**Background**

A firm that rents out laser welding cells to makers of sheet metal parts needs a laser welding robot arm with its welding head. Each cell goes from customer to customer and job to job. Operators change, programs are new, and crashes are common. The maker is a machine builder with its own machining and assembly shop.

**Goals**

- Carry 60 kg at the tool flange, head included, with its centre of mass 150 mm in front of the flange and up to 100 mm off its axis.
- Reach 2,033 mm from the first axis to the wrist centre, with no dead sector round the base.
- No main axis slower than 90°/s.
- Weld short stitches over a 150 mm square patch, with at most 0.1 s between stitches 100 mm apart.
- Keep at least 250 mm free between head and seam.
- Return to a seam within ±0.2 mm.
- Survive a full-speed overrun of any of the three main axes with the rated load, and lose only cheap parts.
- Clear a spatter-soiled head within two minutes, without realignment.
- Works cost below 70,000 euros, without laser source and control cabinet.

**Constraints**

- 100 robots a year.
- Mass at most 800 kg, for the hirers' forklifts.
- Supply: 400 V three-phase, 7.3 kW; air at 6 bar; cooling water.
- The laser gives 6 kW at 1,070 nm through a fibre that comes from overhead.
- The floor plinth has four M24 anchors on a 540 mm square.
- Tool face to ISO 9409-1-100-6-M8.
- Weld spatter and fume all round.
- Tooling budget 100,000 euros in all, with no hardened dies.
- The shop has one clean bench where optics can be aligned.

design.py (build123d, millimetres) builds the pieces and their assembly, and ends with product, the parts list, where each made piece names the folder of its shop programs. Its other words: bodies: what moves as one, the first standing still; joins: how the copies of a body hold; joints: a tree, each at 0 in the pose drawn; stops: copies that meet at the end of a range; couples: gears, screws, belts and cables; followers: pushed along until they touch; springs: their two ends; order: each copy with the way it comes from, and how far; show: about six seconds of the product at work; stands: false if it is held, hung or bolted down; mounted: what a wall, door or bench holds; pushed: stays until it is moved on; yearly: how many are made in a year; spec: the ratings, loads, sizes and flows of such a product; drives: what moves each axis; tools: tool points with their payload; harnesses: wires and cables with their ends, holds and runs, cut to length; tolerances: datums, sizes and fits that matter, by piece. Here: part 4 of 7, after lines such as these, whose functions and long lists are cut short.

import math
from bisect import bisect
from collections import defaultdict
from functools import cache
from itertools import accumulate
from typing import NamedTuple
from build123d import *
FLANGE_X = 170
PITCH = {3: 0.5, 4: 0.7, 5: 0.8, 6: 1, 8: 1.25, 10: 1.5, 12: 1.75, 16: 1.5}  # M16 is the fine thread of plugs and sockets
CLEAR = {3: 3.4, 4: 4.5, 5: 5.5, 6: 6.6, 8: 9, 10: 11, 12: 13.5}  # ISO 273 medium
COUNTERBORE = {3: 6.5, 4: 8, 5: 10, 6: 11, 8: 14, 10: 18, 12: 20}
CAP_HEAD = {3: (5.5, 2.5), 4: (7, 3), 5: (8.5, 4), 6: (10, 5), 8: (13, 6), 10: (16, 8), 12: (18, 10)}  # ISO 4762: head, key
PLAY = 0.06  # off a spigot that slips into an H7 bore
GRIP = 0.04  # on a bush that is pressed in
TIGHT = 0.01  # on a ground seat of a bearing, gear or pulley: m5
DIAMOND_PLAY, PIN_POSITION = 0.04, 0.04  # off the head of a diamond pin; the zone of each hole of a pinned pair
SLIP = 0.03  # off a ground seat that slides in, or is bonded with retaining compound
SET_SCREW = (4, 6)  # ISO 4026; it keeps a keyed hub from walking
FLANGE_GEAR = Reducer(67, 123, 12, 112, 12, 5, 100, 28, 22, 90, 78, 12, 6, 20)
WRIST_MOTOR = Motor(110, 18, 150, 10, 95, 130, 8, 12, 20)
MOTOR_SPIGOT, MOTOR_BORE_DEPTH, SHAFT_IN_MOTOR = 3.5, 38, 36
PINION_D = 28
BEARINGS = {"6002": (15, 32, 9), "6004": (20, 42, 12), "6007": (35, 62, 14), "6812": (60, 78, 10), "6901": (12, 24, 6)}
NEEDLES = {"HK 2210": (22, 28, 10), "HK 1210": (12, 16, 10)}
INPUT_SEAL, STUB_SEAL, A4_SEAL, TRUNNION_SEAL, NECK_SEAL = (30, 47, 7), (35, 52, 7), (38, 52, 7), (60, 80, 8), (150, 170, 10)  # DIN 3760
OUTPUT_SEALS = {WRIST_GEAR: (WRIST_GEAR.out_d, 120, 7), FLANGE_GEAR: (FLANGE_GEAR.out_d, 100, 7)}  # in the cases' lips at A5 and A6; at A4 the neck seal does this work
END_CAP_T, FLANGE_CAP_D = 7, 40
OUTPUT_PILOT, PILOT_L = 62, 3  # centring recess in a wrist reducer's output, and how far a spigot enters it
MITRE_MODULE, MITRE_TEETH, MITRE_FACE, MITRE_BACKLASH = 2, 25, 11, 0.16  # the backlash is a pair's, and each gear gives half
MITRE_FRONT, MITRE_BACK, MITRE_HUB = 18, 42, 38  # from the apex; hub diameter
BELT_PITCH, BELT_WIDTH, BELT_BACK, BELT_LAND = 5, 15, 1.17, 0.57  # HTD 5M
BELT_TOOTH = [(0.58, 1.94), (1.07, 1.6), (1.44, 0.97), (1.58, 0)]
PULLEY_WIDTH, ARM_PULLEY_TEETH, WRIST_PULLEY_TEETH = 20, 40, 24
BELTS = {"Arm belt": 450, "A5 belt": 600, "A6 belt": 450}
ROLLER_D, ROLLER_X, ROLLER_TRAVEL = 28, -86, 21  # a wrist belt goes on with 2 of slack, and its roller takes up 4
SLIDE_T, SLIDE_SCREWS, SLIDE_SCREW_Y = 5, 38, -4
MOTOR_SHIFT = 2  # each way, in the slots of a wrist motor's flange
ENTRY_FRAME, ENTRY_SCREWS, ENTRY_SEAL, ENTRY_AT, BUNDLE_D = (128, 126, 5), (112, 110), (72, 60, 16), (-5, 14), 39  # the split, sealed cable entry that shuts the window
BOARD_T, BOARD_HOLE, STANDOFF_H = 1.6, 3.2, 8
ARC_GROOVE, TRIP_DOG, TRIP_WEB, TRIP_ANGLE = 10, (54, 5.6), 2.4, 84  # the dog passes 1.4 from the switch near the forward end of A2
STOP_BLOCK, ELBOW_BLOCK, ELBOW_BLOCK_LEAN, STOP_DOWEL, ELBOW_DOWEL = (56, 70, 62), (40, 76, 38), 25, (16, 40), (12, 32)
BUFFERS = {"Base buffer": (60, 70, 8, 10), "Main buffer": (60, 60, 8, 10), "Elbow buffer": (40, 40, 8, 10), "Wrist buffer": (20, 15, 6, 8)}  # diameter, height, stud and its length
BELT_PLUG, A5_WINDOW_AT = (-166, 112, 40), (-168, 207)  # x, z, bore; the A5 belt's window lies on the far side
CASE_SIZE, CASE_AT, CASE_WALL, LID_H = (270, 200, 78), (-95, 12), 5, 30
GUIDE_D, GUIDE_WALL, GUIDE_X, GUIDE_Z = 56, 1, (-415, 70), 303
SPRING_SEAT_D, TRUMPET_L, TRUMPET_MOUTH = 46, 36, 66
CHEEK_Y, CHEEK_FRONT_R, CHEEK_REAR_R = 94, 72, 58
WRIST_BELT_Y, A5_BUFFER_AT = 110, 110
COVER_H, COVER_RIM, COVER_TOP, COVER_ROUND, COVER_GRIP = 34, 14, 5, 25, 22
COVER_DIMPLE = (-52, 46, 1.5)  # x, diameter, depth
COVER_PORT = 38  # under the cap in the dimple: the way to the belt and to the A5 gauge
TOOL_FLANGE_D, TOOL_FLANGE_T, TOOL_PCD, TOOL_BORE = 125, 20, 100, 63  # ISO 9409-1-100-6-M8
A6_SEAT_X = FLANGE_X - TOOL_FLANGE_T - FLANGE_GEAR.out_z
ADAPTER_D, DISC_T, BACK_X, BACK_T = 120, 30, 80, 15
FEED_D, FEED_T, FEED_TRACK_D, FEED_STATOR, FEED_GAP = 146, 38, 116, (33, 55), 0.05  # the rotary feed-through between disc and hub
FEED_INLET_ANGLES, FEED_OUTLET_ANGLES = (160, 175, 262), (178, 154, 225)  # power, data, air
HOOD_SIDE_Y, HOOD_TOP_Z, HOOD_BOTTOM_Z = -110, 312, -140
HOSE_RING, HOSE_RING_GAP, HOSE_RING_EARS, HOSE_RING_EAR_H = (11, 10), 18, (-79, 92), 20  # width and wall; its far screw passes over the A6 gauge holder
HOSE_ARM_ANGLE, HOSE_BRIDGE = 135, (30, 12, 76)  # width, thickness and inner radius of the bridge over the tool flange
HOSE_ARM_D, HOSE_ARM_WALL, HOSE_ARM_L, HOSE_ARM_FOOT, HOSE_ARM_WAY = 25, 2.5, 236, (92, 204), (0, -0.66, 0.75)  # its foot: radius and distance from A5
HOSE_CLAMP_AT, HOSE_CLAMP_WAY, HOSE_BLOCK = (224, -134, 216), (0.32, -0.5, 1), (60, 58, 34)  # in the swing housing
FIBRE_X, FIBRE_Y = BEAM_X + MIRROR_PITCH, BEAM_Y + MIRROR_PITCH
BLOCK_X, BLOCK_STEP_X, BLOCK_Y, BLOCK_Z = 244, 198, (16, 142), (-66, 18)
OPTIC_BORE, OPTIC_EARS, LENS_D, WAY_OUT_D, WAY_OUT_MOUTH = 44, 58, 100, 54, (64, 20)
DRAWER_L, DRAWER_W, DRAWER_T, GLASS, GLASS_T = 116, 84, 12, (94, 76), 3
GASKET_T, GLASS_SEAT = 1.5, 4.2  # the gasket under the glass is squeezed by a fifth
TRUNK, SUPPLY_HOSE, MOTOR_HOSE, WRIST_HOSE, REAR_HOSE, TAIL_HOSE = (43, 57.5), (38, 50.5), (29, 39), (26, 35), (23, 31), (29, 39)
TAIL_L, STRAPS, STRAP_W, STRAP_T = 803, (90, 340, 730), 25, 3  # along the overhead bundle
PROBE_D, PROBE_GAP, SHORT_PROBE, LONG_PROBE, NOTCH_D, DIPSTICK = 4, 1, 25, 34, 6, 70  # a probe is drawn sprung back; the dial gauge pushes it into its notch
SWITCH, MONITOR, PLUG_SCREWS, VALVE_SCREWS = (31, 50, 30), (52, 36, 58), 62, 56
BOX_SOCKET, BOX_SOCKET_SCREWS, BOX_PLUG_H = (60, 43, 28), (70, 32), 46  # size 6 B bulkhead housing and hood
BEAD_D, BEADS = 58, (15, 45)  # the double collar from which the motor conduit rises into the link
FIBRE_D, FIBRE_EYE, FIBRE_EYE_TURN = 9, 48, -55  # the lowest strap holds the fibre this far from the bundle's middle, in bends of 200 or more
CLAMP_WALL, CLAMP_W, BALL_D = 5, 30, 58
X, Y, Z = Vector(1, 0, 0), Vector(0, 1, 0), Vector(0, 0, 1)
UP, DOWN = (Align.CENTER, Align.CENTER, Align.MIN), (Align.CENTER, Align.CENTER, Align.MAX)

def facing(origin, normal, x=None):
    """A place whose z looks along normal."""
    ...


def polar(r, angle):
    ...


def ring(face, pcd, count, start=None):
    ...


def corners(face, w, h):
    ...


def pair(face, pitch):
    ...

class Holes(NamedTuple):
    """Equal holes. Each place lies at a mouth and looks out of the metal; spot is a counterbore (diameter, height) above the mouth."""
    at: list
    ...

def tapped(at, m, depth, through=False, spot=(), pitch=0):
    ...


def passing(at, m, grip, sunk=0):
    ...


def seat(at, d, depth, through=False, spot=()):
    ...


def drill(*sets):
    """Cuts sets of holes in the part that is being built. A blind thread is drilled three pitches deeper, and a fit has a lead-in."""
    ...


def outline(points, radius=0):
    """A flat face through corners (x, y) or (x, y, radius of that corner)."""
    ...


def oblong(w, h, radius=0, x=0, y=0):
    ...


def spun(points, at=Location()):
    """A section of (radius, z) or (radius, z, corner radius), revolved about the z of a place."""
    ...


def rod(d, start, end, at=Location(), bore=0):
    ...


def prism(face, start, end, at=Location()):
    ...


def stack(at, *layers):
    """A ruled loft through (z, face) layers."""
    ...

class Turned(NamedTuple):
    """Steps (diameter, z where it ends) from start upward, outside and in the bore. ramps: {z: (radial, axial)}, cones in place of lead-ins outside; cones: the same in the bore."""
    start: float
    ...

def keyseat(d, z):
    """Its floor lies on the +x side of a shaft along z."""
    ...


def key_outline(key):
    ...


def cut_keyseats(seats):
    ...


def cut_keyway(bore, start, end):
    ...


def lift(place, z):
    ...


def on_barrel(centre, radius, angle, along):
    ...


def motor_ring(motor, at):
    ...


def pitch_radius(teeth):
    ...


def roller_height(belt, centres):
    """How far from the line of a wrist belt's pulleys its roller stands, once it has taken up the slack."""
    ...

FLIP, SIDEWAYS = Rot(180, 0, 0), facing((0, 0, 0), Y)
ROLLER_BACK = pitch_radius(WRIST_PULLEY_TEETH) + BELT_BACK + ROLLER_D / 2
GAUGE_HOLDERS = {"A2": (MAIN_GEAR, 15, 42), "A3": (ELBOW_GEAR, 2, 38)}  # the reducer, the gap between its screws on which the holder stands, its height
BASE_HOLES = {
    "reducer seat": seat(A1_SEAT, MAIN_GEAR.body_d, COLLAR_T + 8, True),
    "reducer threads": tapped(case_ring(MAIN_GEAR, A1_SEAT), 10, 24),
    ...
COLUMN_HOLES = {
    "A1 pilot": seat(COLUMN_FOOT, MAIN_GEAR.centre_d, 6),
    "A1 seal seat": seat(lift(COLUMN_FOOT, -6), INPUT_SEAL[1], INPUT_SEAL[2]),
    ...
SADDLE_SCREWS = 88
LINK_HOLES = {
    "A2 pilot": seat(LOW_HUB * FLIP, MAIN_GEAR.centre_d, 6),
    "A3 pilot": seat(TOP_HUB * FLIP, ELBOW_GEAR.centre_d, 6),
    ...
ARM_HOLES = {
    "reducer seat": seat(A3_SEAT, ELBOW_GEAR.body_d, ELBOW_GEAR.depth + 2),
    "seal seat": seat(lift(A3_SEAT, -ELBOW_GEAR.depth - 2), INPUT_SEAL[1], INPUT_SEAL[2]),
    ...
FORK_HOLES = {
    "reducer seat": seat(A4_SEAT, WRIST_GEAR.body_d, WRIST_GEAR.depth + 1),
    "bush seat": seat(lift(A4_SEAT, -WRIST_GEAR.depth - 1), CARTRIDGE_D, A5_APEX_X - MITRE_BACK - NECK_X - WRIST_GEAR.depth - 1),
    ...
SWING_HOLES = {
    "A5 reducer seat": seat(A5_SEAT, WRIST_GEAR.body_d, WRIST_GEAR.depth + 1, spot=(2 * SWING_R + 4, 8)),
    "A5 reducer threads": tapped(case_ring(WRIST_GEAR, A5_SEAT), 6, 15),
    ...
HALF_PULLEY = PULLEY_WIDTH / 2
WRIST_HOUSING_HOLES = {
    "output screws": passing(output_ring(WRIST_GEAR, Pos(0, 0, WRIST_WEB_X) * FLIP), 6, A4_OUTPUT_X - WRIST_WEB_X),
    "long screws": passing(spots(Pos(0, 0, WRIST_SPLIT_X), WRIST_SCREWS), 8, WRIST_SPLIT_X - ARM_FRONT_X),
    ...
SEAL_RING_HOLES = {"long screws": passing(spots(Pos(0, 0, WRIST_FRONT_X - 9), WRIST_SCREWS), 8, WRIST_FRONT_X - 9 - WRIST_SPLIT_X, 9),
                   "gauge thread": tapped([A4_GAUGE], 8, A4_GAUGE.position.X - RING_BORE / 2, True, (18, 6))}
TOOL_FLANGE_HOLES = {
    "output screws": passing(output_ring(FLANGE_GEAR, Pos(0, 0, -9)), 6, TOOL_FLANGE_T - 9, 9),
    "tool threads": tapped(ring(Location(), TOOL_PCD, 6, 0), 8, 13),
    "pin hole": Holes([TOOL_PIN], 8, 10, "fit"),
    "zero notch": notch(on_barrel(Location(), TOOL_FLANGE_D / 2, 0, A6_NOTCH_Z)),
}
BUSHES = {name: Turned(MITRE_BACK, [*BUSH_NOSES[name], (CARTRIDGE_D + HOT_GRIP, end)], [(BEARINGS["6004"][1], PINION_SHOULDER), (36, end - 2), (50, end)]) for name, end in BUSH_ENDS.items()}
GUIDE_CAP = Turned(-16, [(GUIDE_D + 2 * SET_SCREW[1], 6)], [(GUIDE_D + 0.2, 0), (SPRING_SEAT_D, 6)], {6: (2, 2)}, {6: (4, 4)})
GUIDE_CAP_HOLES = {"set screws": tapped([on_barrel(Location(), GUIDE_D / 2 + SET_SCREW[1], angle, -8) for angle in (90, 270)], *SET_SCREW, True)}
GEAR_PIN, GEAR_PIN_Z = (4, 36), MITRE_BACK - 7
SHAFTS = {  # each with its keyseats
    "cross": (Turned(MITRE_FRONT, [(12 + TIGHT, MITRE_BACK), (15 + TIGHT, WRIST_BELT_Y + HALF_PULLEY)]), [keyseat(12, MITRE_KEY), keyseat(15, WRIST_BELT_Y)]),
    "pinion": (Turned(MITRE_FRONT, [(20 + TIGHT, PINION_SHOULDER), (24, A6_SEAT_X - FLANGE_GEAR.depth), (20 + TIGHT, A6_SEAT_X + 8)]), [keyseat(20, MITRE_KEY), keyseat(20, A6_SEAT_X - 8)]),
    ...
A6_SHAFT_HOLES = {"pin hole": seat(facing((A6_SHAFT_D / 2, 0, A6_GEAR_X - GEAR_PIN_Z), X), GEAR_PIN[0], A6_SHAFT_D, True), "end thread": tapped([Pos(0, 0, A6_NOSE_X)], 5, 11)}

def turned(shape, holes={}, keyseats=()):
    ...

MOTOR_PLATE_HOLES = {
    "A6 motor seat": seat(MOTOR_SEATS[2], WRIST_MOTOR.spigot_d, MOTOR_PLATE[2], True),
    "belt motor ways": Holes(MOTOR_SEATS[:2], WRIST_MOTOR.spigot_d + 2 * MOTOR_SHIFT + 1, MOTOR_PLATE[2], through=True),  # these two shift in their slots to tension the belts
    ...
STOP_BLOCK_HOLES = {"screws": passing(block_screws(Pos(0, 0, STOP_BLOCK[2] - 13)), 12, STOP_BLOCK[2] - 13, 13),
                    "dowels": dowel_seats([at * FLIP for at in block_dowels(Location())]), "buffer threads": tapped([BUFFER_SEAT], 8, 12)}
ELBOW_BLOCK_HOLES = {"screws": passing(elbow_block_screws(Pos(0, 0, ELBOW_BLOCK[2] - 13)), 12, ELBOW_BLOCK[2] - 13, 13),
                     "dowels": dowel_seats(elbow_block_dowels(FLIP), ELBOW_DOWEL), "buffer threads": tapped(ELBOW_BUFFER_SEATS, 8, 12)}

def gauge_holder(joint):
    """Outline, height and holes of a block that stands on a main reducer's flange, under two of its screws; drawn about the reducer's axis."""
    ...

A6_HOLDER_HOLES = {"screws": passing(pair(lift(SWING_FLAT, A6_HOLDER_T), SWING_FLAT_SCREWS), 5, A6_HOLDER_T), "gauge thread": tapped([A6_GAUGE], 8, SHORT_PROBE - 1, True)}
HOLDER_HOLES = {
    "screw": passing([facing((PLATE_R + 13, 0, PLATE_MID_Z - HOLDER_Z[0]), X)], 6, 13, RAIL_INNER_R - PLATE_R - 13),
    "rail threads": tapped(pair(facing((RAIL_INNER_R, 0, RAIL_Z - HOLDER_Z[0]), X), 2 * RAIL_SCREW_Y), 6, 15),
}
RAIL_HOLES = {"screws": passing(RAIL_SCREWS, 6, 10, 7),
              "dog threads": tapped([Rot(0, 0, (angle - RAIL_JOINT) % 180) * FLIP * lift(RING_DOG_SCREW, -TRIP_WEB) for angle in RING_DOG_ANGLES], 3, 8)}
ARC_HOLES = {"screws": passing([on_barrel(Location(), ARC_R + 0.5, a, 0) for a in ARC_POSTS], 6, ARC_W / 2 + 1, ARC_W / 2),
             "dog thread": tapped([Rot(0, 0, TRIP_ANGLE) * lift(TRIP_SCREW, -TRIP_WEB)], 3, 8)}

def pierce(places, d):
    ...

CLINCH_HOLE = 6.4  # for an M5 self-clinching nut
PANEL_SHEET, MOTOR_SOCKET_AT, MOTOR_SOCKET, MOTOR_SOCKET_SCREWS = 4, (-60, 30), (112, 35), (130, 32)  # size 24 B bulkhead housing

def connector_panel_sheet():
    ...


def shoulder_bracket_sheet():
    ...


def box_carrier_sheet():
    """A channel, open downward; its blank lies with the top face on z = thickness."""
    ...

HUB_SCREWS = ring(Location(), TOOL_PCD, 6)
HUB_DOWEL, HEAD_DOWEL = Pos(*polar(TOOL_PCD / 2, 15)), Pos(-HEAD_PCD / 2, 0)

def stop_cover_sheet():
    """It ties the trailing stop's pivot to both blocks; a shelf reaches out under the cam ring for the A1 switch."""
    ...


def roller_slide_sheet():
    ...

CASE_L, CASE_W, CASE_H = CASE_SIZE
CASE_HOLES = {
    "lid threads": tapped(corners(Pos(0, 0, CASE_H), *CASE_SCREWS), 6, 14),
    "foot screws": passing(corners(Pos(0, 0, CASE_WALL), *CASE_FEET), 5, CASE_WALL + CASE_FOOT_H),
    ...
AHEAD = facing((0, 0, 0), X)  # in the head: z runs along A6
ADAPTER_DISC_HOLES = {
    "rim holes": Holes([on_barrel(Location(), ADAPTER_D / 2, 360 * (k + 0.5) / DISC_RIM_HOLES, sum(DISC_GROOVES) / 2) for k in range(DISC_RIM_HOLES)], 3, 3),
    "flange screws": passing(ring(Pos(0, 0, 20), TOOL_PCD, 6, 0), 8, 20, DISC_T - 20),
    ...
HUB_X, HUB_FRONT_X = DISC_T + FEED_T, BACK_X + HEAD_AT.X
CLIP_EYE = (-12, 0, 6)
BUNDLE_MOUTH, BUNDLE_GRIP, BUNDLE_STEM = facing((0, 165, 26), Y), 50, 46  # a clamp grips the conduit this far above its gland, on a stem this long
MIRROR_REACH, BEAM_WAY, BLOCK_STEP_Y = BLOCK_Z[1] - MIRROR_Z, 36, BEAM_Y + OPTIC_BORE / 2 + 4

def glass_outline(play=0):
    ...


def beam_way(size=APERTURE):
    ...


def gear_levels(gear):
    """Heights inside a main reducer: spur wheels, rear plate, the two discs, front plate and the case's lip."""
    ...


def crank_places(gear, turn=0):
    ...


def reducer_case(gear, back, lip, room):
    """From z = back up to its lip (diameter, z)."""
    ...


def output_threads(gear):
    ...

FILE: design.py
def make_cycloid_disc(gear, lobes=39):
    low, high = gear_levels(gear)[2]
    rim = lambda k: polar(gear.out_d / 2 - 3.5 + 1.5 * math.sin(k * math.pi / 2), 90 * k / lobes)
    with BuildPart() as disc:
        with BuildSketch():
            with BuildLine():
                for k in range(0, 4 * lobes, 2):
                    ThreePointArc(rim(k), rim(k + 1), rim(k + 2))
            make_face()
            pierce([(0, 0)], INPUT_SEAL[0] + 10)
            pierce(crank_places(gear), 0.17 * gear.out_d + PLAY)
            pierce(crank_places(gear, 60), 0.18 * gear.out_d + 6)
        extrude(amount=high - low)
    return disc.part


def make_crank(gear):
    wheel, _, first, second, front, _ = gear_levels(gear)
    with BuildPart() as crank:
        add(rod(0.1 * gear.out_d - PLAY, wheel[0], front[1] - 8))
        add(rod(0.54 * gear.out_d - PINION_D - 0.6, *wheel))
        add([rod(0.17 * gear.out_d, *level, Pos(way * THROW, 0)) for way, level in ((1, first), (-1, second))])
    return crank.part


def make_input_gear(reach):
    """Drawn on the motor's flange; reach runs from there to the pinion's far end."""
    with BuildPart() as gear:
        revolve(Turned(-reach, [(PINION_D, 11 - reach), (INPUT_SEAL[0] - SLIP, SHAFT_IN_MOTOR)]).section(), Axis.Z)
        cut_keyseats([INPUT_KEYSEAT])
    return gear.part


THROW, INPUT_KEYSEAT = 1.5, keyseat(INPUT_SEAL[0], SHAFT_IN_MOTOR / 2)


def make_wrist_reducer_case(gear):
    _, seal_d, seal_t = OUTPUT_SEALS[gear]
    lip = (gear.pcd - CAP_HEAD[gear.screw][0] - 0.5, gear.flange_t + seal_t)
    return reducer_case(gear, -gear.depth, lip, [(gear.centre_d + 12.4, 2), (gear.out_d + 0.4, gear.flange_t), (seal_d, lip[1])])


def make_wrist_reducer_output(gear):
    return turned(Turned(2.2, [(gear.out_d, gear.out_z - PILOT_L), (gear.out_d - PLAY, gear.out_z)], [(gear.centre_d + 12.4, gear.out_z - PILOT_L - 1), (OUTPUT_PILOT, gear.out_z)]), {"threads": output_threads(gear)})


def make_wrist_reducer_input(gear):
    with BuildPart() as sleeve:
        revolve(Turned(-gear.depth, [(gear.centre_d + 12, gear.out_z - 1)], [(gear.centre_d, gear.out_z - 1)]).section(), Axis.Z)
        cut_keyway(gear.centre_d, -gear.depth, gear.out_z)
    return sleeve.part


def motor_levels(motor):
    """Where stator, brake and resolver lie along a motor."""
    return [(round(a * motor.length), round(b * motor.length)) for a, b in ((0.16, 0.62), (0.66, 0.8), (0.84, 0.94))]


def motor_sockets(motor):
    """The mouths of the power and the resolver socket: angled on the large motors, straight on the small ones."""
    side, d = motor.square / 2, motor.socket_d
    heights = (motor.length - 3 * d, motor.length - d)
    return [facing((0, side + 16, z), Y) if motor is WRIST_MOTOR else facing((28, side + 20, z), X) for z in heights]


def make_motor_housing(motor):
    a, end = motor.square / 2, motor.length
    octagon = lambda a, c: outline([p for x, y in ((1, 1), (-1, 1), (-1, -1), (1, -1)) for p in ((x * a, y * (a - c)), (x * (a - c), y * a))[::x * y]], 3)
    (front, _), (brake, _), (resolver, back) = motor_levels(motor)
    with BuildPart() as housing:
        for z0, z1, less in ((0, front, 0), (front, brake - 4, 1.5), (brake - 4, resolver - 4, 0), (resolver - 4, resolver - 2, 1.5), (resolver - 2, end, 0)):
            extrude(Pos(0, 0, z0) * octagon(a - less, motor.corner), z1 - z0)
        chamfer(housing.edges().group_by(Axis.Z)[-1], 2)
        add([rod(COUNTERBORE[motor.screw] + 4, motor.flange_t, end, at) for at in motor_ring(motor, Location())], mode=Mode.SUBTRACT)
        extrude(oblong(2 * a, 2 * a, a / 6), motor.flange_t)
        add([rod(motor.spigot_d - PLAY, -MOTOR_SPIGOT, 0), rod(0.9 * a, end, end + 5)])
        for at in motor_sockets(motor):
            add(rod(motor.socket_d, -18 if motor is WRIST_MOTOR else -42, 0, at))
            with Locations((0, a - 2, at.position.Z)):
                Box(motor.socket_d + 4, 7 if motor is WRIST_MOTOR else 24, motor.socket_d + 4, align=(Align.CENTER, Align.MIN, Align.CENTER))
        add([rod(1.6 * a, front, back), rod(motor.bore + 12.2, -MOTOR_SPIGOT, back + 3)], mode=Mode.SUBTRACT)
        drill(passing(motor_ring(motor, Pos(0, 0, motor.flange_t)), motor.screw, motor.flange_t))
        if motor is WRIST_MOTOR:
            with BuildSketch():
                with Locations(*motor_ring(motor, Location())):
                    SlotCenterToCenter(2 * MOTOR_SHIFT, CLEAR[motor.screw] + 0.2)
            extrude(amount=motor.flange_t, mode=Mode.SUBTRACT)
    return housing.part


def make_motor_ring(motor, k):
    """0 the stator, 1 the brake, 2 the resolver."""
    start, end = motor_levels(motor)[k]
    return turned(Turned(start, [(0.8 * motor.square - PLAY, end)], [(motor.bore + 13 if k else 0.48 * motor.square + 1, end)]))


def make_motor_rotor(motor):
    (start, end), _, (_, back) = motor_levels(motor)
    with BuildPart() as rotor:
        revolve(Turned(-MOTOR_SPIGOT, [(motor.bore + 12, start + 0.3), (0.48 * motor.square, end), (motor.bore + 12, back + 2.7)]).section(), Axis.Z)
        drill(seat(Pos(0, 0, -MOTOR_SPIGOT) * FLIP, motor.bore, MOTOR_BORE_DEPTH + MOTOR_SPIGOT))
        cut_keyway(motor.bore, -MOTOR_SPIGOT, MOTOR_BORE_DEPTH)
    return rotor.part


# ================================================================ bought: gears, belts, bearings and seals
def set_screw_hole(bore, rim, z):
    return Holes([facing((0, rim, z), Y)], SET_SCREW[0], rim - bore / 2, through=True)


def mitre_set_screw(bore):
    return set_screw_hole(bore, MITRE_HUB / 2, GEAR_PIN_Z)


def pulley_set_screw(teeth, bore):
    return set_screw_hole(bore, pitch_radius(teeth), 0)


def make_mitre_gear(bore, pinned=False, back=MITRE_BACK):
    """Apex at the origin, hub toward +z, a gap and the keyway or pin on +x."""
    m, r = MITRE_MODULE, MITRE_MODULE * MITRE_TEETH / 2
    cone, s = r * math.sqrt(2), math.sqrt(0.5)
    toe = 1 - MITRE_FACE / cone
    involute = lambda a: math.tan(a) - a
    flank = lambda h: (cone + h) * ((math.pi * m / 4 + MITRE_BACKLASH / 4) / cone - involute(math.radians(20)) + involute(math.acos(min(1, cone * math.cos(math.radians(20)) / (cone + h)))))
    on_back = lambda h, k=1: (k * (r + h * s), k * (r - h * s))

    def gap(k):
        left, right = ([Vector(on_back(h, k)[0], way * k * flank(h), on_back(h, k)[1]) for h in (-1.25 * m, 0, 1.25 * m)] for way in (1, -1))
        return Wire([Edge.make_three_point_arc(*left), Edge.make_line(left[2], right[2]), Edge.make_three_point_arc(*right[::-1]), Edge.make_line(right[0], left[0])])

    with BuildPart() as gear:
        heel = on_back(-2.5 * m)
        add(spun([(bore / 2, MITRE_FRONT + 2), (on_back(-2.5 * m, toe)[0], MITRE_FRONT + 2), on_back(m, toe), on_back(m), heel, (MITRE_HUB / 2, heel[1]),
                  (MITRE_HUB / 2, MITRE_BACK - 2), (bore / 2 + 3.5, MITRE_BACK - 2), (bore / 2 + 3.5, back), (bore / 2, back)], Rot(0, 0, 180)))
        with PolarLocations(0, MITRE_TEETH):
            add(Solid.make_loft([gap(toe - 0.06), gap(1.06)], True), mode=Mode.SUBTRACT)
        if pinned:
            drill(seat(facing((MITRE_HUB / 2, 0, GEAR_PIN_Z), X), GEAR_PIN[0], MITRE_HUB, True))
        else:
            cut_keyway(bore, 0, MITRE_BACK)
            drill(mitre_set_screw(bore))
    return gear.part


def make_pulley(teeth, bore, flanged=True, hub=(), turn=0):
    """Centred on the belt; hub: its diameter and its two ends."""
    r = pitch_radius(teeth) - BELT_LAND
    with BuildPart() as pulley:
        with BuildSketch():
            Circle(r)
            with PolarLocations(r + 0.3, teeth, 180 / teeth + turn):
                RectangleRounded(5, 3.3, 1.4, mode=Mode.SUBTRACT)
        extrude(amount=HALF_PULLEY, both=True)
        if flanged:
            add([rod(2 * r + 5, z, z + 1.5) for z in (-HALF_PULLEY, HALF_PULLEY - 1.5)])
        if hub:
            add(rod(*hub))
        Hole(bore / 2)
        cut_keyway(bore, -PULLEY_WIDTH, PULLEY_WIDTH)
        drill(pulley_set_screw(teeth, bore))
    return pulley.part


def make_belt(name, teeth, centres):
    """Round two equal pulleys, at the origin and at x = centres; in the wrist a roller presses on the upper strand."""
    r, count = pitch_radius(teeth), BELTS[name] // BELT_PITCH
    legs = [(math.pi * r, -1 / r), (centres, 0)] * 2  # length and curvature, clockwise from the top of the second pulley
    if teeth == WRIST_PULLEY_TEETH:
        height, bend = roller_height(name, centres), ROLLER_BACK - r
        spans = [(x, math.sqrt(x * x + height ** 2 - ROLLER_BACK ** 2)) for x in (centres + ROLLER_X, -ROLLER_X)]
        down, up = (math.atan2(ROLLER_BACK, run) - math.atan2(height, x) for x, run in spans)
        legs[2:] = [((math.pi + down) * r, -1 / r), (spans[0][1], 0), ((down + up) * bend, 1 / bend), (spans[1][1], 0), (up * r, -1 / r)]
    ends = [0, *accumulate(length for length, _ in legs)]

    def along(s, h):
        x, y, heading = centres, r, 0
        for start, (length, curve) in zip(ends, legs):
            run = min(max(s - start, 0), length)
            chord = 2 * math.sin(run * curve / 2) / curve if curve else run
            x, y, heading = x + chord * math.cos(heading + run * curve / 2), y + chord * math.sin(heading + run * curve / 2), heading + run * curve
        return x - h * math.sin(heading), y + h * math.cos(heading)

    tooth = [(-u, h) for u, h in BELT_TOOTH[::-1]] + BELT_TOOTH
    with BuildPart() as belt:
        with BuildSketch():
            with BuildLine():
                for start, (length, curve) in zip(ends, legs):
                    first, middle, last = (along(start + length * k / 2, BELT_BACK) for k in range(3))
                    ThreePointArc(first, middle, last) if curve else Line(first, last)
            make_face()
            add(outline([along((k + 0.5) * ends[-1] / count + u, -BELT_LAND - h) for k in range(count) for u, h in tooth]), mode=Mode.SUBTRACT)
        extrude(amount=BELT_WIDTH / 2, both=True)
    return belt.part


def make_tension_roller():
    middle = WRIST_BELT_Y - CHEEK_Y - SLIDE_T
    with BuildPart() as roller:
        revolve(Turned(0.5 - SLIDE_T, [(6, 0), (14, middle - BELT_WIDTH / 2 - 1), (ROLLER_D, middle + BELT_WIDTH / 2 + 1)]).section(), Axis.Z)
        add(hexagon(4, middle + 4, middle + BELT_WIDTH), mode=Mode.SUBTRACT)
    return roller.part


def make_sleeve(bore, outside, width):
    with BuildPart() as sleeve:
        Cylinder(outside / 2, width, align=UP)
        Hole(bore / 2)
    return sleeve.part


def make_needle_bearing(name):
    bore, outside, width = NEEDLES[name]
    return make_sleeve(bore + GRIP, outside + GRIP, width)


def make_bearing_ring(name, outer):
    bore, outside, width = BEARINGS[name]
    race = bore + 0.32 * (outside - bore)
    return make_sleeve(race + 0.1, outside, width) if outer else make_sleeve(bore, race, width)


def make_seal(bore, outside, width):
    r, h = bore / 2, (outside - bore) / 2
    with BuildPart() as seal:
        add(spun([(r + a * h, b * width) for a, b in ((0.2, 0), (0.93, 0), (1, 0.1), (1, 0.9), (0.93, 1), (0.72, 1), (0.72, 0.28), (0.32, 0.28), (0.32, 0.95), (0.2, 0.95), (0, 0.75), (0, 0.68), (0.18, 0.28))]))
    return seal.part


def make_key(key):
    with BuildPart() as bar:
        extrude(key_outline(key), key.height)
    return bar.part


# ================================================================ bought: screws and small fittings
def hexagon(across, start, end):
    return prism(outline([polar(across / math.sqrt(3), 60 * k) for k in range(6)]), start, end)


def make_screw(m, length):
    head, key = CAP_HEAD[m]
    with BuildPart() as screw:
        add(spun([(0, -length), (m / 2 - 0.4, -length), (m / 2, 0.4 - length), (m / 2, 0), (head / 2, 0), (head / 2, 0.9 * m), (head / 2 - 0.1 * m, m), (0, m)]))
        add(hexagon(key, 0.45 * m, m), mode=Mode.SUBTRACT)
    return screw.part


def make_set_screw():
    m, length = SET_SCREW
    with BuildPart() as screw:
        revolve(Turned(-length, [(m, 0)]).section(), Axis.Z)
        add(hexagon(m / 2, -0.4 * length, 0), mode=Mode.SUBTRACT)
    return screw.part


def make_nut(m, across, height):
    face, corner, bevel = 0.49 * across, 0.59 * across, 0.07 * across
    with BuildPart() as nut:  # ISO 4032
        add(hexagon(across, 0, height))
        add(spun([(m / 2, 0), (face, 0), (corner, bevel), (corner, height - bevel), (face, height), (m / 2, height)]), mode=Mode.INTERSECT)
    return nut.part


def make_clinch_nut():
    with BuildPart() as nut:
        add([rod(CLINCH_HOLE, -0.9, 0, bore=5), rod(8.7, 0, 2, bore=5)])
    return nut.part


def make_dowel(d, length):
    return turned(Turned(0, [(d + TIGHT * (d >= ELBOW_DOWEL[0]), length)]))


def make_diamond_pin(d, length):
    """Its free half bears on two lands only, and leaves play along x."""
    with BuildPart() as pin:
        Cylinder((d + TIGHT) / 2, length / 2, align=UP)
        with BuildSketch(Plane.XY.offset(length / 2)):
            Circle((d - DIAMOND_PLAY) / 2)
            Polygon((0.4 * d, 0), (0, 0.6 * d), (-0.4 * d, 0), (0, -0.6 * d), align=None, mode=Mode.INTERSECT)
        extrude(amount=length / 2)
    return pin.part


def make_oil_plug():
    with BuildPart() as plug:  # DIN 908
        revolve(Turned(-12, [(16, 0), (21, 3)]).section(), Axis.Z)
        add(hexagon(8, -4.5, 3), mode=Mode.SUBTRACT)
    return plug.part


def make_fitting(thread, length, across, d, height, bore=0):
    """A threaded stub, a hexagon and a round nose."""
    with BuildPart() as fitting:
        revolve(Turned(-length, [(thread, 0), (d, height)]).section(), Axis.Z)
        add(hexagon(across, 0, 4))
        if bore:
            Hole(bore / 2)
    return fitting.part


def make_probe(fitting, reach):
    """A gauge cartridge with its probe, or a breather with its dipstick."""
    with BuildPart() as probe:
        add([make_fitting(*fitting), spun([(0, -reach), (0.5, -reach), (PROBE_D / 2, PROBE_D / 2 - reach), (PROBE_D / 2, 0), (0, 0)])])
    return probe.part


def make_gallery_plug():
    with BuildPart() as plug:  # DIN 906
        revolve(Turned(-8, [(8, 0)]).section(), Axis.Z)
        add(hexagon(4, -4, 0), mode=Mode.SUBTRACT)
    return plug.part


def make_standoff():
    with BuildPart() as standoff:
        add([hexagon(5.5, 0, STANDOFF_H), rod(3, -6, 0)])
        drill(Holes([Pos(0, 0, STANDOFF_H)], 3, 6))
    return standoff.part


def make_buffer(name):
    d, height, m, length = BUFFERS[name]
    return turned(Turned(-length, [(m, 0), (d, height)], ramps={height: (d / 10, d / 10)}))


def make_belt_window_plug():
    return turned(Turned(-10, [(BELT_PLUG[2], 0), (50, 7)]))


def make_end_cap(d):
    with BuildPart() as cap:
        revolve(Turned(-END_CAP_T, [(d, 0)]).section(), Axis.Z)
        add(rod(d - 4, -END_CAP_T, -1.2), mode=Mode.SUBTRACT)
    return cap.part


def make_cover_cap():
    """Flush in the cover's dimple; its bead springs out behind the wall."""
    _, d, deep = COVER_DIMPLE
    r, wall = COVER_PORT / 2, COVER_TOP - deep
    with BuildPart() as cap:
        add(spun([(0, 0), (r - 3, 0), (r - 3, -wall - 2), (r - 0.5, -wall - 2), (r + 0.6, -wall - 0.2), (r, -wall - 0.2), (r, 0), (d / 2 - deep, 0), (d / 2 - deep, deep), (0, deep)]))
    return cap.part


def make_block_unit(size, screws, m, ears=4):
    """A boxed unit on a foot with two ears."""
    with BuildPart() as unit:
        Box(*size, align=UP)
        chamfer(unit.edges().group_by(Axis.Z)[-1], min(size) / 10)
        extrude(oblong(screws + 3 * m, min(size[1], 5 * m), m), ears)
        drill(passing(pair(Pos(0, 0, ears), screws), m, ears))
    return unit.part


def make_motor_socket():
    with BuildPart() as socket:
        extrude(oblong(MOTOR_SOCKET_SCREWS[0] + 10, 43, 4), 4)
        extrude(oblong(MOTOR_SOCKET[0] + 6, 43, 4), 29)
        extrude(oblong(MOTOR_SOCKET[0] - 2, MOTOR_SOCKET[1] - 2, 3), -12)
        extrude(Pos(0, 0, 29) * oblong(*MOTOR_SOCKET, 3), -10, mode=Mode.SUBTRACT)
        drill(passing(corners(Pos(0, 0, 4), *MOTOR_SOCKET_SCREWS), 4, 4))
    return socket.part


ENTRY_MOUTH = Pos(*ENTRY_AT, ENTRY_FRAME[2])


def make_entry_frame():
    w, h, depth = ENTRY_SEAL
    with BuildPart() as frame:
        extrude(oblong(*ENTRY_FRAME[:2], 8), ENTRY_FRAME[2])
        extrude(ENTRY_MOUTH * oblong(w + 8, h + 8, 16), -depth)
        extrude(ENTRY_MOUTH * oblong(w, h, 12), -depth, mode=Mode.SUBTRACT)
        drill(passing(corners(Pos(0, 0, ENTRY_FRAME[2]), *ENTRY_SCREWS), 5, ENTRY_FRAME[2]))
    return frame.part


def make_entry_grommet():
    with BuildPart() as seal:
        extrude(ENTRY_MOUTH * oblong(*ENTRY_SEAL[:2], 12), -ENTRY_SEAL[2])
        with Locations(ENTRY_MOUTH):
            Hole(BUNDLE_D / 2)
    return seal.part


def make_trip_dog(rail, groove, width, screw):
    """Drawn on its cam rail, with its tongue in a groove."""
    length, height = TRIP_DOG
    with BuildPart() as dog:
        with BuildSketch():
            Polygon((rail - 2, -length / 2), (rail + height, -length / 6), (rail + height, length / 6), (rail - 2, length / 2), align=None)
            Circle(rail, mode=Mode.SUBTRACT)
        extrude(amount=width)
        with Locations((rail, 0, groove)):
            Box(5, length / 2, 3.6)
        drill(passing([screw], 3, TRIP_WEB, height - TRIP_WEB))
    return dog.part


def make_range_switch():
    with BuildPart() as switch:
        extrude(oblong(*SWITCH[:2], 3), SWITCH[2])
        add(rod(10, 0, 36, facing((0, 0, 20), Y)))
        drill(passing(pair(Pos(0, 0, 26), 20), 4, 26, 4))
    return switch.part


VALVE_PORTS = [Pos(x, -10, 72) for x in (-19, 0, 19)]
BOX_PLUG_MOUTH = Pos(-12, -4, BOX_PLUG_H + 18)


def make_valve_block():
    """A manifold, three slices with a coil and a hand override each, and push-in ports."""
    with BuildPart() as valves:
        add(Rot(0, 0, 90) * make_block_unit((44, 58, 26), VALVE_SCREWS, 5))
        for at in VALVE_PORTS:
            x = at.position.X
            add([prism(oblong(17, 42, 2, x), 22, 58), prism(oblong(15, 18, 3, x, 11), 58, 76), rod(7, 76, 80, Pos(x, 11)), at * hexagon(15, -14, -8), rod(13, -8, 0, at)])
    return valves.part


def make_box_socket():
    """A flanged housing, with a locking lever along its upper side."""
    w, h, height = BOX_SOCKET
    with BuildPart() as socket:
        extrude(oblong(BOX_SOCKET_SCREWS[0] + 10, h, 4), 4)
        extrude(oblong(w, h, 5), height)
        cheek = outline([(-7, 10), (7, 10), (h / 2 + 10, height + 6), (h / 2 + 10, height + 20), (h / 2, height + 20), (-7, height)], 3)
        add([prism(cheek, x, x + 1.2, Plane.YZ.location) for x in (-w / 2 - 1.2, w / 2)])
        add(rod(8, -w / 2, w / 2, facing((0, h / 2 + 5, height + 14), X)))
        drill(passing(corners(Pos(0, 0, 4), *BOX_SOCKET_SCREWS), 4, 4))
    return socket.part


def make_box_plug():
    w, h, _ = BOX_SOCKET
    with BuildPart() as plug:
        add(stack(Location(), (0, oblong(w - 1, h, 5)), (26, oblong(w - 1, h, 5)), (BOX_PLUG_H, oblong(w - 5, h - 12, 5, y=-4))))
        add([BOX_PLUG_MOUTH * hexagon(22, -18, -8), rod(19, -8, 0, BOX_PLUG_MOUTH)])
    return plug.part


# ================================================================ bought: conduit holders; the conduit runs along y
def clamp_ring(d, height, aside=0):
    with Locations(facing((aside, 0, height), Y)):
        Cylinder(d / 2 + CLAMP_WALL, CLAMP_W)
        Box(d + 2 * CLAMP_WALL + 3, 14, CLAMP_W - 8)  # hinge and latch
        Cylinder(d / 2, 2 * CLAMP_W, mode=Mode.SUBTRACT)


def make_post_clamp(d, height, nut=False):
    """On one M8 screw: through its foot, or into the nut in it."""
    with BuildPart() as clamp:
        Cylinder(CLAMP_W / 2 - 1, height, align=UP)
        clamp_ring(d, height)
        drill(Holes([FLIP], 8, min(height - d / 2 - 0.4, 16)) if nut else passing([Pos(0, 0, 5)], 8, 5, height + d))
    return clamp.part


def make_saddle_clamp(d, height, aside=0):
    foot, top = SADDLE_SCREWS / 2 + 11, d / 2 + 3
    with BuildPart() as clamp:
        with BuildSketch(Plane.XZ):
            Polygon((-foot, 0), (foot, 0), (aside + top, height), (aside - top, height), (-foot, 10), align=None)
        extrude(amount=CLAMP_W / 2 + 4, both=True)
        clamp_ring(d, height, aside)
        drill(passing(pair(Pos(0, 0, 6), SADDLE_SCREWS), 6, 6, height + d))
    return clamp.part


def make_bracket_clamp():
    d, height, _ = POST_CLAMPS["Bracket clamp"]
    eye, r = facing((0, 0, height), Y), BEAD_D / 2
    with BuildPart() as clamp:
        add(make_post_clamp(d, height, True))
        add(rod(d + 2 * CLAMP_WALL - 2, 0, BEADS[-1], eye, d))
        add([spun([(d / 2, z - 11), (r, z - 11, 7), (r, z + 11, 7), (d / 2, z + 11)], eye) for z in BEADS])
    return clamp.part


# The wrist conduit ends on the swing housing: a ring on the A6 reducer's case, a tube, and a cross clamp with the conduit's block
HOSE_RING_SEAT = lift(AHEAD, A6_SEAT_X + 0.5)

HOSE_ARM = facing((HOSE_ARM_FOOT[1], *polar(HOSE_ARM_FOOT[0], HOSE_ARM_ANGLE)), HOSE_ARM_WAY, -X)
PINCH_L, PINCH_D = 42, 37
CROSS_CLAMP = lift(HOSE_ARM, HOSE_ARM_L - PINCH_L - 16)
HOSE_EYE = CROSS_CLAMP.inverse() * facing(HOSE_CLAMP_AT, HOSE_CLAMP_WAY)
PINCH_SCREWS = [facing((PINCH_D / 2 + 4, 10, z), Y) for z in (14, PINCH_L - 9)]
PINCH_THREADS = tapped([lift(at, -11) for at in PINCH_SCREWS], 6, 9, True)
ARM_ON_RING = HOSE_RING_SEAT.inverse() * HOSE_ARM
FEED_LUG, FEED_LUG_T = Rot(0, 0, HOSE_ARM_ANGLE) * facing((HOSE_BRIDGE[2] + HOSE_BRIDGE[1] / 2, -HOSE_BRIDGE[0] / 2, FEED_STATOR[0] + 7), -Y), 5
HOSE_RING_HOLES = {"cap threads": tapped([facing((x, HOSE_RING_GAP / 2, HOSE_RING[0] / 2), -Y) for x in HOSE_RING_EARS], 5, HOSE_RING_EAR_H, True),
                   "lug thread": tapped([Pos(0, 0, FLANGE_X - HOSE_RING_SEAT.position.X) * FEED_LUG], 4, 10),
                   "pinch threads": PINCH_THREADS._replace(at=[ARM_ON_RING * at for at in PINCH_THREADS.at])}
HOSE_CAP_SCREWS = passing([lift(at, HOSE_RING_GAP + HOSE_RING_EAR_H) for at in HOSE_RING_HOLES["cap threads"].at], 5, HOSE_RING_EAR_H)


def pinch_socket():
    """A slit sleeve that two screws draw shut on the hose arm."""
    with BuildPart() as socket:
        with BuildSketch():
            Circle(PINCH_D / 2)
            add(oblong(22, 20, 3, PINCH_D / 2))
            Circle(HOSE_ARM_D / 2, mode=Mode.SUBTRACT)
            Rectangle(PINCH_D, 2, align=(Align.MIN, Align.CENTER), mode=Mode.SUBTRACT)
        extrude(amount=PINCH_L)
        drill(passing(PINCH_SCREWS, 6, 9), PINCH_THREADS)
    return socket.part


def hose_ring_half(way):
    (width, wall), (left, right) = HOSE_RING, HOSE_RING_EARS
    with BuildPart() as half:
        with BuildSketch():
            Circle(FLANGE_GEAR.flange_d / 2 + wall)
            add(oblong(right - left + 14, HOSE_RING_GAP + 2 * HOSE_RING_EAR_H, 2, (left + right) / 2))
            Circle(FLANGE_GEAR.flange_d / 2, mode=Mode.SUBTRACT)
            add(oblong(300, 100, y=way * (50 + HOSE_RING_GAP / 2)), mode=Mode.INTERSECT)
        extrude(amount=width)
    return half.part


def make_hose_ring():
    w, t, r = HOSE_BRIDGE
    turn = Rot(0, 0, HOSE_ARM_ANGLE)
    with BuildPart() as half:
        add(hose_ring_half(1))
        add([prism(oblong(14, w, 0, r - 4), 0, HOSE_RING[0], turn), prism(oblong(t, w, 2, r + t / 2), 0, ARM_ON_RING.position.Z + 14, turn)])
        add([rod(PINCH_D - 9, -10, 0, ARM_ON_RING), ARM_ON_RING * pinch_socket()])
        drill(HOSE_RING_HOLES["cap threads"], HOSE_RING_HOLES["lug thread"])
    return half.part


def make_hose_ring_cap():
    with BuildPart() as cap:
        add(hose_ring_half(-1))
        drill(HOSE_CAP_SCREWS)
    return cap.part


def make_wrist_saddle():
    w, h, t = HOSE_BLOCK
    middle = Z * PINCH_L / 2
    with BuildPart() as saddle:
        add(prism(oblong(w, h, 8), -t / 2, t / 2, HOSE_EYE))
        add(spun([(0, -42), (26, -42, 3), (26, 0), (28, 0), (28, 36, 4), (0, 36)], HOSE_EYE))
        add(prism(oblong(30, 30, 5), 0, (HOSE_EYE.position - middle).length, facing(middle, HOSE_EYE.position - middle, Z)))
        add([rod(WRIST_HOSE[1], -50, 50, HOSE_EYE), rod(HOSE_ARM_D + 6, -20, PINCH_L + 20)], mode=Mode.SUBTRACT)
        add(pinch_socket())
    return saddle.part


FEED_INLETS = [on_barrel(Location(), FEED_D / 2 + 14, angle, sum(FEED_STATOR) / 2) for angle in FEED_INLET_ANGLES]
FEED_AIR = Rot(0, 0, FEED_INLET_ANGLES[2]) * facing((FEED_D / 2 + 9, -18, sum(FEED_STATOR) / 2), -Y)  # an elbow
FEED_OUTLETS = [Pos(*polar((FEED_D + ADAPTER_D) / 4, angle), HUB_X) for angle in FEED_OUTLET_ANGLES]


def make_feed_rotor():
    start, stop = FEED_STATOR
    shape = Turned(DISC_T - 5, [(TOOL_BORE - PLAY, DISC_T), (ADAPTER_D, start - FEED_GAP), (FEED_TRACK_D - PLAY, stop + FEED_GAP), (FEED_D, HUB_X)], [(40, HUB_X - 6), (TOOL_BORE, HUB_X)])
    return turned(shape, {"screws": passing([lift(at, HUB_X) for at in HUB_SCREWS], 8, FEED_T),
                          "disc dowel": seat(lift(HUB_DOWEL, DISC_T) * FLIP, 6, 11), "hub dowel": seat(lift(HUB_DOWEL, HUB_X), 6, 10)})


def make_feed_stator():
    """Its lug is screwed to the hose ring's bridge, which keeps it from turning."""
    start, stop = FEED_STATOR
    w, t, r = HOSE_BRIDGE
    with BuildPart() as stator:
        revolve(Turned(start, [(FEED_D, stop)], [(FEED_TRACK_D, stop)]).section(), Axis.Z)
        add(prism(oblong(t + 12, FEED_LUG_T, 1, r, -(w + FEED_LUG_T) / 2), start + 1, start + 13, Rot(0, 0, HOSE_ARM_ANGLE)))
        drill(passing([lift(FEED_LUG, FEED_LUG_T)], 4, FEED_LUG_T))
        add([part for at in FEED_INLETS for part in (at * hexagon(17, -16, -8), rod(14, -8, 0, at))])
        add(rod(12, -18, 0, FEED_AIR))
    return stator.part


def make_fibre_strap():
    """It goes round the bundle, and on round the fibre beside it."""
    with BuildPart() as strap:
        with BuildSketch():
            Rectangle(FIBRE_EYE, 2 * STRAP_T, align=(Align.MIN, Align.CENTER))
            for x, d in ((0, TAIL_HOSE[1]), (FIBRE_EYE, FIBRE_D)):
                with Locations((x, 0)):
                    Circle(d / 2 + STRAP_T)
                    Circle(d / 2, mode=Mode.SUBTRACT)
        extrude(amount=STRAP_W)
    return strap.part


def make_hose_clip(d):
    with BuildPart() as clip:
        extrude(oblong(18, 12, 2, -3), 2)
        with Locations(facing(CLIP_EYE, Y)):
            Cylinder(5.8, 10)
            Cylinder(d / 2 + 0.05, 14, mode=Mode.SUBTRACT)
        Hole(CLEAR[4] / 2)
    return clip.part


def make_guide_trumpet():
    """The conduit bends over its flare."""
    r, socket, throat, mouth = GUIDE_D / 2 + SET_SCREW[1], GUIDE_D / 2 + 0.1, GUIDE_D / 2 - GUIDE_WALL, TRUMPET_MOUTH / 2
    with BuildPart() as trumpet:
        with BuildSketch(Plane.XZ):
            with BuildLine():
                Polyline((mouth, TRUMPET_L), (mouth + 2.5, TRUMPET_L), (mouth + 2.5, TRUMPET_L / 2), (r, 0), (r, GUIDE_CAP.start), (socket, GUIDE_CAP.start), (socket, 0), (throat, 0))
                TangentArc((throat, 0), (mouth, TRUMPET_L), tangent=(0, 1))
            make_face()
        revolve(axis=Axis.Z)
        drill(GUIDE_CAP_HOLES["set screws"])
    return trumpet.part


def make_wear_ball():
    with BuildPart() as ball:
        Sphere(BALL_D / 2)
        Hole(WRIST_HOSE[1] / 2)
    return ball.part


# ================================================================ bought: optics
COLLIMATOR_H, FIBRE_PLUG_H, FOCUS_H = 126, 104, 96


def eared(shape):
    """A round unit with a flange for two M4 screws."""
    with BuildPart() as unit:
        with BuildSketch():
            SlotCenterToCenter(OPTIC_EARS, 12)
            Circle(OPTIC_BORE / 2 + 1.5)
            if shape.bore:
                Circle(shape.bore[0][0] / 2, mode=Mode.SUBTRACT)
        extrude(amount=5)
        revolve(shape.section(), Axis.Z)
        drill(passing(pair(Pos(0, 0, 5), OPTIC_EARS), 4, 5))
    return unit.part


def make_galvanometer():
    return eared(Turned(-10, [(OPTIC_BORE - PLAY, 0), (40, 52)], [(8.1, 52)]))


def make_scan_mirror():
    with BuildPart() as mirror:
        add(rod(8, 18 - MIRROR_REACH, 50))
        with Locations(Pos(0, 0, -MIRROR_REACH) * Rot(0, 0, -45)):
            Box(40, 3, 40, align=(Align.CENTER, Align.MIN, Align.CENTER))  # its face lies on the axis, and is 28 wide to the beam of 20
    return mirror.part


def make_folding_mirror():
    reach = BLOCK_Y[1] - FIBRE_Y
    with BuildPart() as mirror:
        add(eared(Turned(-reach - 18, [(OPTIC_BORE - PLAY, 0)])))
        with Locations(Pos(0, 0, -reach) * Rot(0, 0, -45)):
            Box(60, 30, 38, align=(Align.CENTER, Align.MAX, Align.CENTER), mode=Mode.SUBTRACT)
    return mirror.part


def make_focus_drive():
    with BuildPart() as drive:
        add(eared(Turned(-6, [(BEAM_WAY - PLAY, 0), (OPTIC_BORE + 2, FOCUS_H)], [(30, FOCUS_H)])))
        add(rod(36.1, FOCUS_H / 2 - 14, FOCUS_H / 2 + 14), mode=Mode.SUBTRACT)
    return drive.part


def make_focus_lens():
    return turned(Turned(FOCUS_H / 2 - 8, [(36, FOCUS_H / 2 + 8)]))


WATER_PORTS = [facing((way * 26, 0, 100), X * way) for way in (1, -1)]


def make_collimator():
    with BuildPart() as barrel:
        revolve(Turned(BLOCK_Z[1] + FOCUS_H + 2 - HOOD_TOP_Z, [(OPTIC_BORE - PLAY, 0), (72, 6), (38, COLLIMATOR_H)]).section(), Axis.Z)
        add([rod(10, -10, 0, at) for at in WATER_PORTS])
        drill(passing(ring(Pos(0, 0, 2), OPTIC_EARS, 4), 4, 2, 4), Holes([Pos(0, 0, COLLIMATOR_H)], 16, 30))
    return barrel.part


def make_bellows(folds=5):
    outer = [p for k in range(folds) for p in ((44 - 3 * k, 13 + 13 * k), (35 - 3 * k, 19.5 + 13 * k))]
    with BuildPart() as bellows:
        add(spun([(35, 0), (39, 0), (39, 7), *outer, (22, 80), (18.5, 80), (18.5, 74), *((r - 3.5, z) for r, z in outer[::-1]), (35, 7)]))
    return bellows.part


def make_fibre_plug():
    return turned(Turned(-30, [(16, 0), (28, 50), (18, FIBRE_PLUG_H)]))


def make_flat_field_lens():
    return turned(Turned(HOOD_BOTTOM_Z - BLOCK_Z[0] + 4, [(LENS_D - PLAY, 0), (LENS_D + 8 - PLAY, 6)]))


def make_glass_ring():
    with BuildPart() as seal:
        extrude(glass_outline(), GASKET_T)
        extrude(beam_way(), GASKET_T, mode=Mode.SUBTRACT)
    return seal.part


def make_protective_glass():
    with BuildPart() as glass:
        extrude(glass_outline(), GLASS_T)
    return glass.part


def make_monitor_plug():
    w, h, height = MONITOR
    with BuildPart() as plug:
        add(make_block_unit((w, h, 14), PLUG_SCREWS, 4))
        add(stack(Location(), (10, oblong(w - 4, h - 6, 4)), (32, oblong(w - 4, h - 6, 4)), (height, oblong(20, 18, 4))))
    return plug.part


def make_bundle_plug():
    with BuildPart() as plug:
        add(make_block_unit((50, 40, 30), PLUG_SCREWS, 4))
        extrude(oblong(50, 110, 6, y=35), 50)
        revolve(BUNDLE_MOUTH * Turned(-78, [(44, -28), (52, -8), (46, 0)]).section(), Axis(BUNDLE_MOUTH))
    return plug.part


CAMERA_STUD = 16  # through panel, wall and lock nut
CAMERA_ELBOW, CAMERA_WRIST, CAMERA_NOSE = Vector(-38, -134, 30), Vector(-34, -168, 26), Vector(8, -232, 8)


CAMERA_HUB, CAMERA_SPINDLE, CAMERA_BALL, CAMERA_NECK = (18, 38), 12, 18, 8
CAMERA_SWING, CAMERA_TOOTH, CAMERA_TILT = 30, 30, 10  # degrees; a tooth on the post spares the lead inside
CAMERA_JOINT = facing(CAMERA_ELBOW, CAMERA_WRIST - CAMERA_ELBOW)


def camera_tooth(span, play=0):
    return Solid.revolve(Rot(0, 0, -span / 2) * (Plane.XZ * oblong(5 + 2 * play, 4 + 2 * play, 0, 7, CAMERA_HUB[0] + 2)), span, Axis.Z)


def make_camera_post():
    with BuildPart() as post:
        revolve(Turned(-CAMERA_STUD, [(8, 0), (24, CAMERA_HUB[0]), (CAMERA_SPINDLE - PLAY, CAMERA_HUB[1])]).section(), Axis.Z)
        add(camera_tooth(CAMERA_TOOTH))
    return post.part


def make_camera_arm():
    """Drawn on its post. The knob clamps its hub and, by a rod inside, the ball in its end."""
    hub = Z * CAMERA_ELBOW.Z
    reach = (CAMERA_ELBOW - hub).length
    mouth = lambda z: (CAMERA_NECK / 2 + 0.05) / math.cos(math.radians(CAMERA_TILT)) + z * math.tan(math.radians(CAMERA_TILT))
    with BuildPart() as arm:
        add(rod(28, *CAMERA_HUB))
        add(spun([(0, 0), (6, 0), (7.5, reach - 50), (16, reach - 12), (16, reach + 8, 5), (0, reach + 8)], facing(hub, CAMERA_ELBOW - hub)))
        add([rod(CAMERA_SPINDLE, 0, 50), camera_tooth(CAMERA_TOOTH + 2 * CAMERA_SWING, 0.3), spun([(0, 0), (mouth(0), 0), (mouth(20), 20), (0, 20)], CAMERA_JOINT)], mode=Mode.SUBTRACT)
        with Locations(CAMERA_JOINT):
            Sphere(CAMERA_BALL / 2 + PLAY / 2, mode=Mode.SUBTRACT)
    return arm.part


def make_camera():
    nose = (CAMERA_NOSE - CAMERA_WRIST).length
    with BuildPart() as camera:
        with Locations(CAMERA_JOINT):
            Sphere(CAMERA_BALL / 2)
        add(rod(CAMERA_NECK, 0, (CAMERA_WRIST - CAMERA_ELBOW).length, CAMERA_JOINT))
        add(spun([(0, -14), (14, -14, 9), (21, nose - 36), (21, nose - 26), (19.5, nose - 25), (21, nose - 24), (21, nose - 14), (17, nose - 12), (15, nose), (11, nose), (11, nose - 2), (0, nose - 2)],
                 facing(CAMERA_WRIST, CAMERA_NOSE - CAMERA_WRIST)))
    return camera.part


def make_camera_knob():
    with BuildPart() as knob:
        revolve(Turned(38, [(20, 40), (46, 46), (42, 60)]).section(), Axis.Z)
        add([rod(7, 47, 60, at) for at in ring(Location(), 45, 10)], mode=Mode.SUBTRACT)
    return knob.part


# ================================================================ pieces
ORANGE, BLACK, GREY, LIGHT, PLATED = "#dd5a16 paint", "#17191b paint", "#a9adb1 paint", "#d3d6d8 paint", "zinc steel"
IRON, A356, AL, CRMO, C45, SHEET_STEEL, SHEET_AL = "ductile iron", "aluminium A356", "aluminium 6061-T6", "alloy steel 42CrMo4", "steel C45", "steel DC01", "aluminium 5052-H32"
BEARING_STEEL = "bearing steel 100Cr6"
PIECES = {}


def thread(at, d, depth, male=False, pitch=0):
    return {"male": male, "d": d, "pitch": pitch or PITCH[d], "from": list(at.position), "to": list(lift(at, -depth).position)}


def threads_of(holes):
    return [thread(at, h.d, h.depth, pitch=h.pitch) for h in holes.values() if h.kind == "tapped" for at in h.at]


def made(name, material, finish, holes={}):
    PIECES[name] = {"folder": name.lower().replace(" ", "_"), "material": material, "finish": finish, "threads": threads_of(holes)}


def bought(name, sold_as, material, finish, grams, **more):
    PIECES[name] = {"bought": sold_as, "material": material, "finish": finish, "grams": grams, **more}


def stud(d, length, pitch=0):
    return {"threads": [thread(Location(), d, length, True, pitch)]}


made("Base frame", IRON, BLACK, BASE_HOLES)
made("Rotating column", IRON, ORANGE, COLUMN_HOLES)
made("Link arm", A356, ORANGE, LINK_HOLES)
made("Arm housing", A356, ORANGE, ARM_HOLES)
made("Wrist fork", A356, ORANGE, FORK_HOLES)
made("Wrist cover", A356, ORANGE)
made("Swing housing", A356, ORANGE, SWING_HOLES)
made("Wrist housing", AL, ORANGE, WRIST_HOUSING_HOLES)
made("Seal ring", AL, ORANGE, SEAL_RING_HOLES)
made("Motor plate", AL, ORANGE, MOTOR_PLATE_HOLES)
made("Tool flange", CRMO, "blackened steel", TOOL_FLANGE_HOLES)
made("Bearing cartridge", C45, "bright steel")
for bush in (*BUSHES, "Pilot bush", "Gear spacer"):
    made(bush, C45, "bright steel")
made("Neck sleeve", BEARING_STEEL, "ground steel")
for shaft in SHAFTS:
    made(f"{shaft[0].upper()}{shaft[1:]} shaft", BEARING_STEEL if shaft in ("A5", "A6") else CRMO, "bright steel", A6_SHAFT_HOLES if shaft == "A6" else {})
made("Stop pin", CRMO, "blackened steel")
made("Shoulder stop pin", C45, ORANGE)
made("Stop block", C45, ORANGE, STOP_BLOCK_HOLES)
PIECES["Base stop block"] = PIECES["Stop block"] | {"finish": BLACK}
made("Elbow stop block", C45, ORANGE, ELBOW_BLOCK_HOLES)
made("Stop cone", CRMO, "blackened steel")
made("Trailing stop", CRMO, "blackened steel")
made("Stop cover", "mild steel S235", BLACK, stop_cover_sheet().holes)
made("Hatch cover", SHEET_STEEL, BLACK)
made("Roller slide", "mild steel S235", PLATED, roller_slide_sheet().holes)
for joint in GAUGE_HOLDERS:
    made(f"{joint} gauge holder", C45, ORANGE, gauge_holder(joint)[2])
made("A6 gauge holder", AL, ORANGE, A6_HOLDER_HOLES)
made("Rail post", AL, "aluminium")
made("Rail holder", AL, BLACK, HOLDER_HOLES)
made("Cam ring half", "aluminium 6063-T6", "aluminium", RAIL_HOLES)
made("Cam arc", "aluminium 6063-T6", "aluminium", ARC_HOLES)
made("Connector box", SHEET_STEEL, BLACK)
made("Connector panel", "mild steel S235", BLACK, connector_panel_sheet().holes)
made("Shoulder bracket", "mild steel S235", "zinc steel", shoulder_bracket_sheet().holes)
made("Slot guard", "mild steel S235", ORANGE)
made("Bundle bracket", "mild steel S235", BLACK)
made("Box carrier", "mild steel S235", BLACK, box_carrier_sheet().holes)
made("Hose arm", "mild steel S235", BLACK)
made("Brow bracket", "mild steel S235", LIGHT)
made("Outlet guard", "mild steel S235", BLACK)
made("Guide tube", "mild steel S235", BLACK)
made("Stop sleeve", AL, "aluminium")
made("Guide cap", AL, "#17191b anodised aluminium", GUIDE_CAP_HOLES)
made("Return spring", "spring steel", "bright steel")
ENCLOSURE = f"die-cast aluminium enclosure {CASE_L} x {CASE_W} x {CASE_H + LID_H}, IP66, coated and drilled to order"
bought("Equipment box", f"{ENCLOSURE}: base", "aluminium", GREY, 1850, threads=threads_of(CASE_HOLES))
bought("Equipment lid", f"{ENCLOSURE}: lid", "aluminium", LIGHT, 1050)
made("Adapter disc", AL, "#a8914e anodised aluminium", ADAPTER_DISC_HOLES)
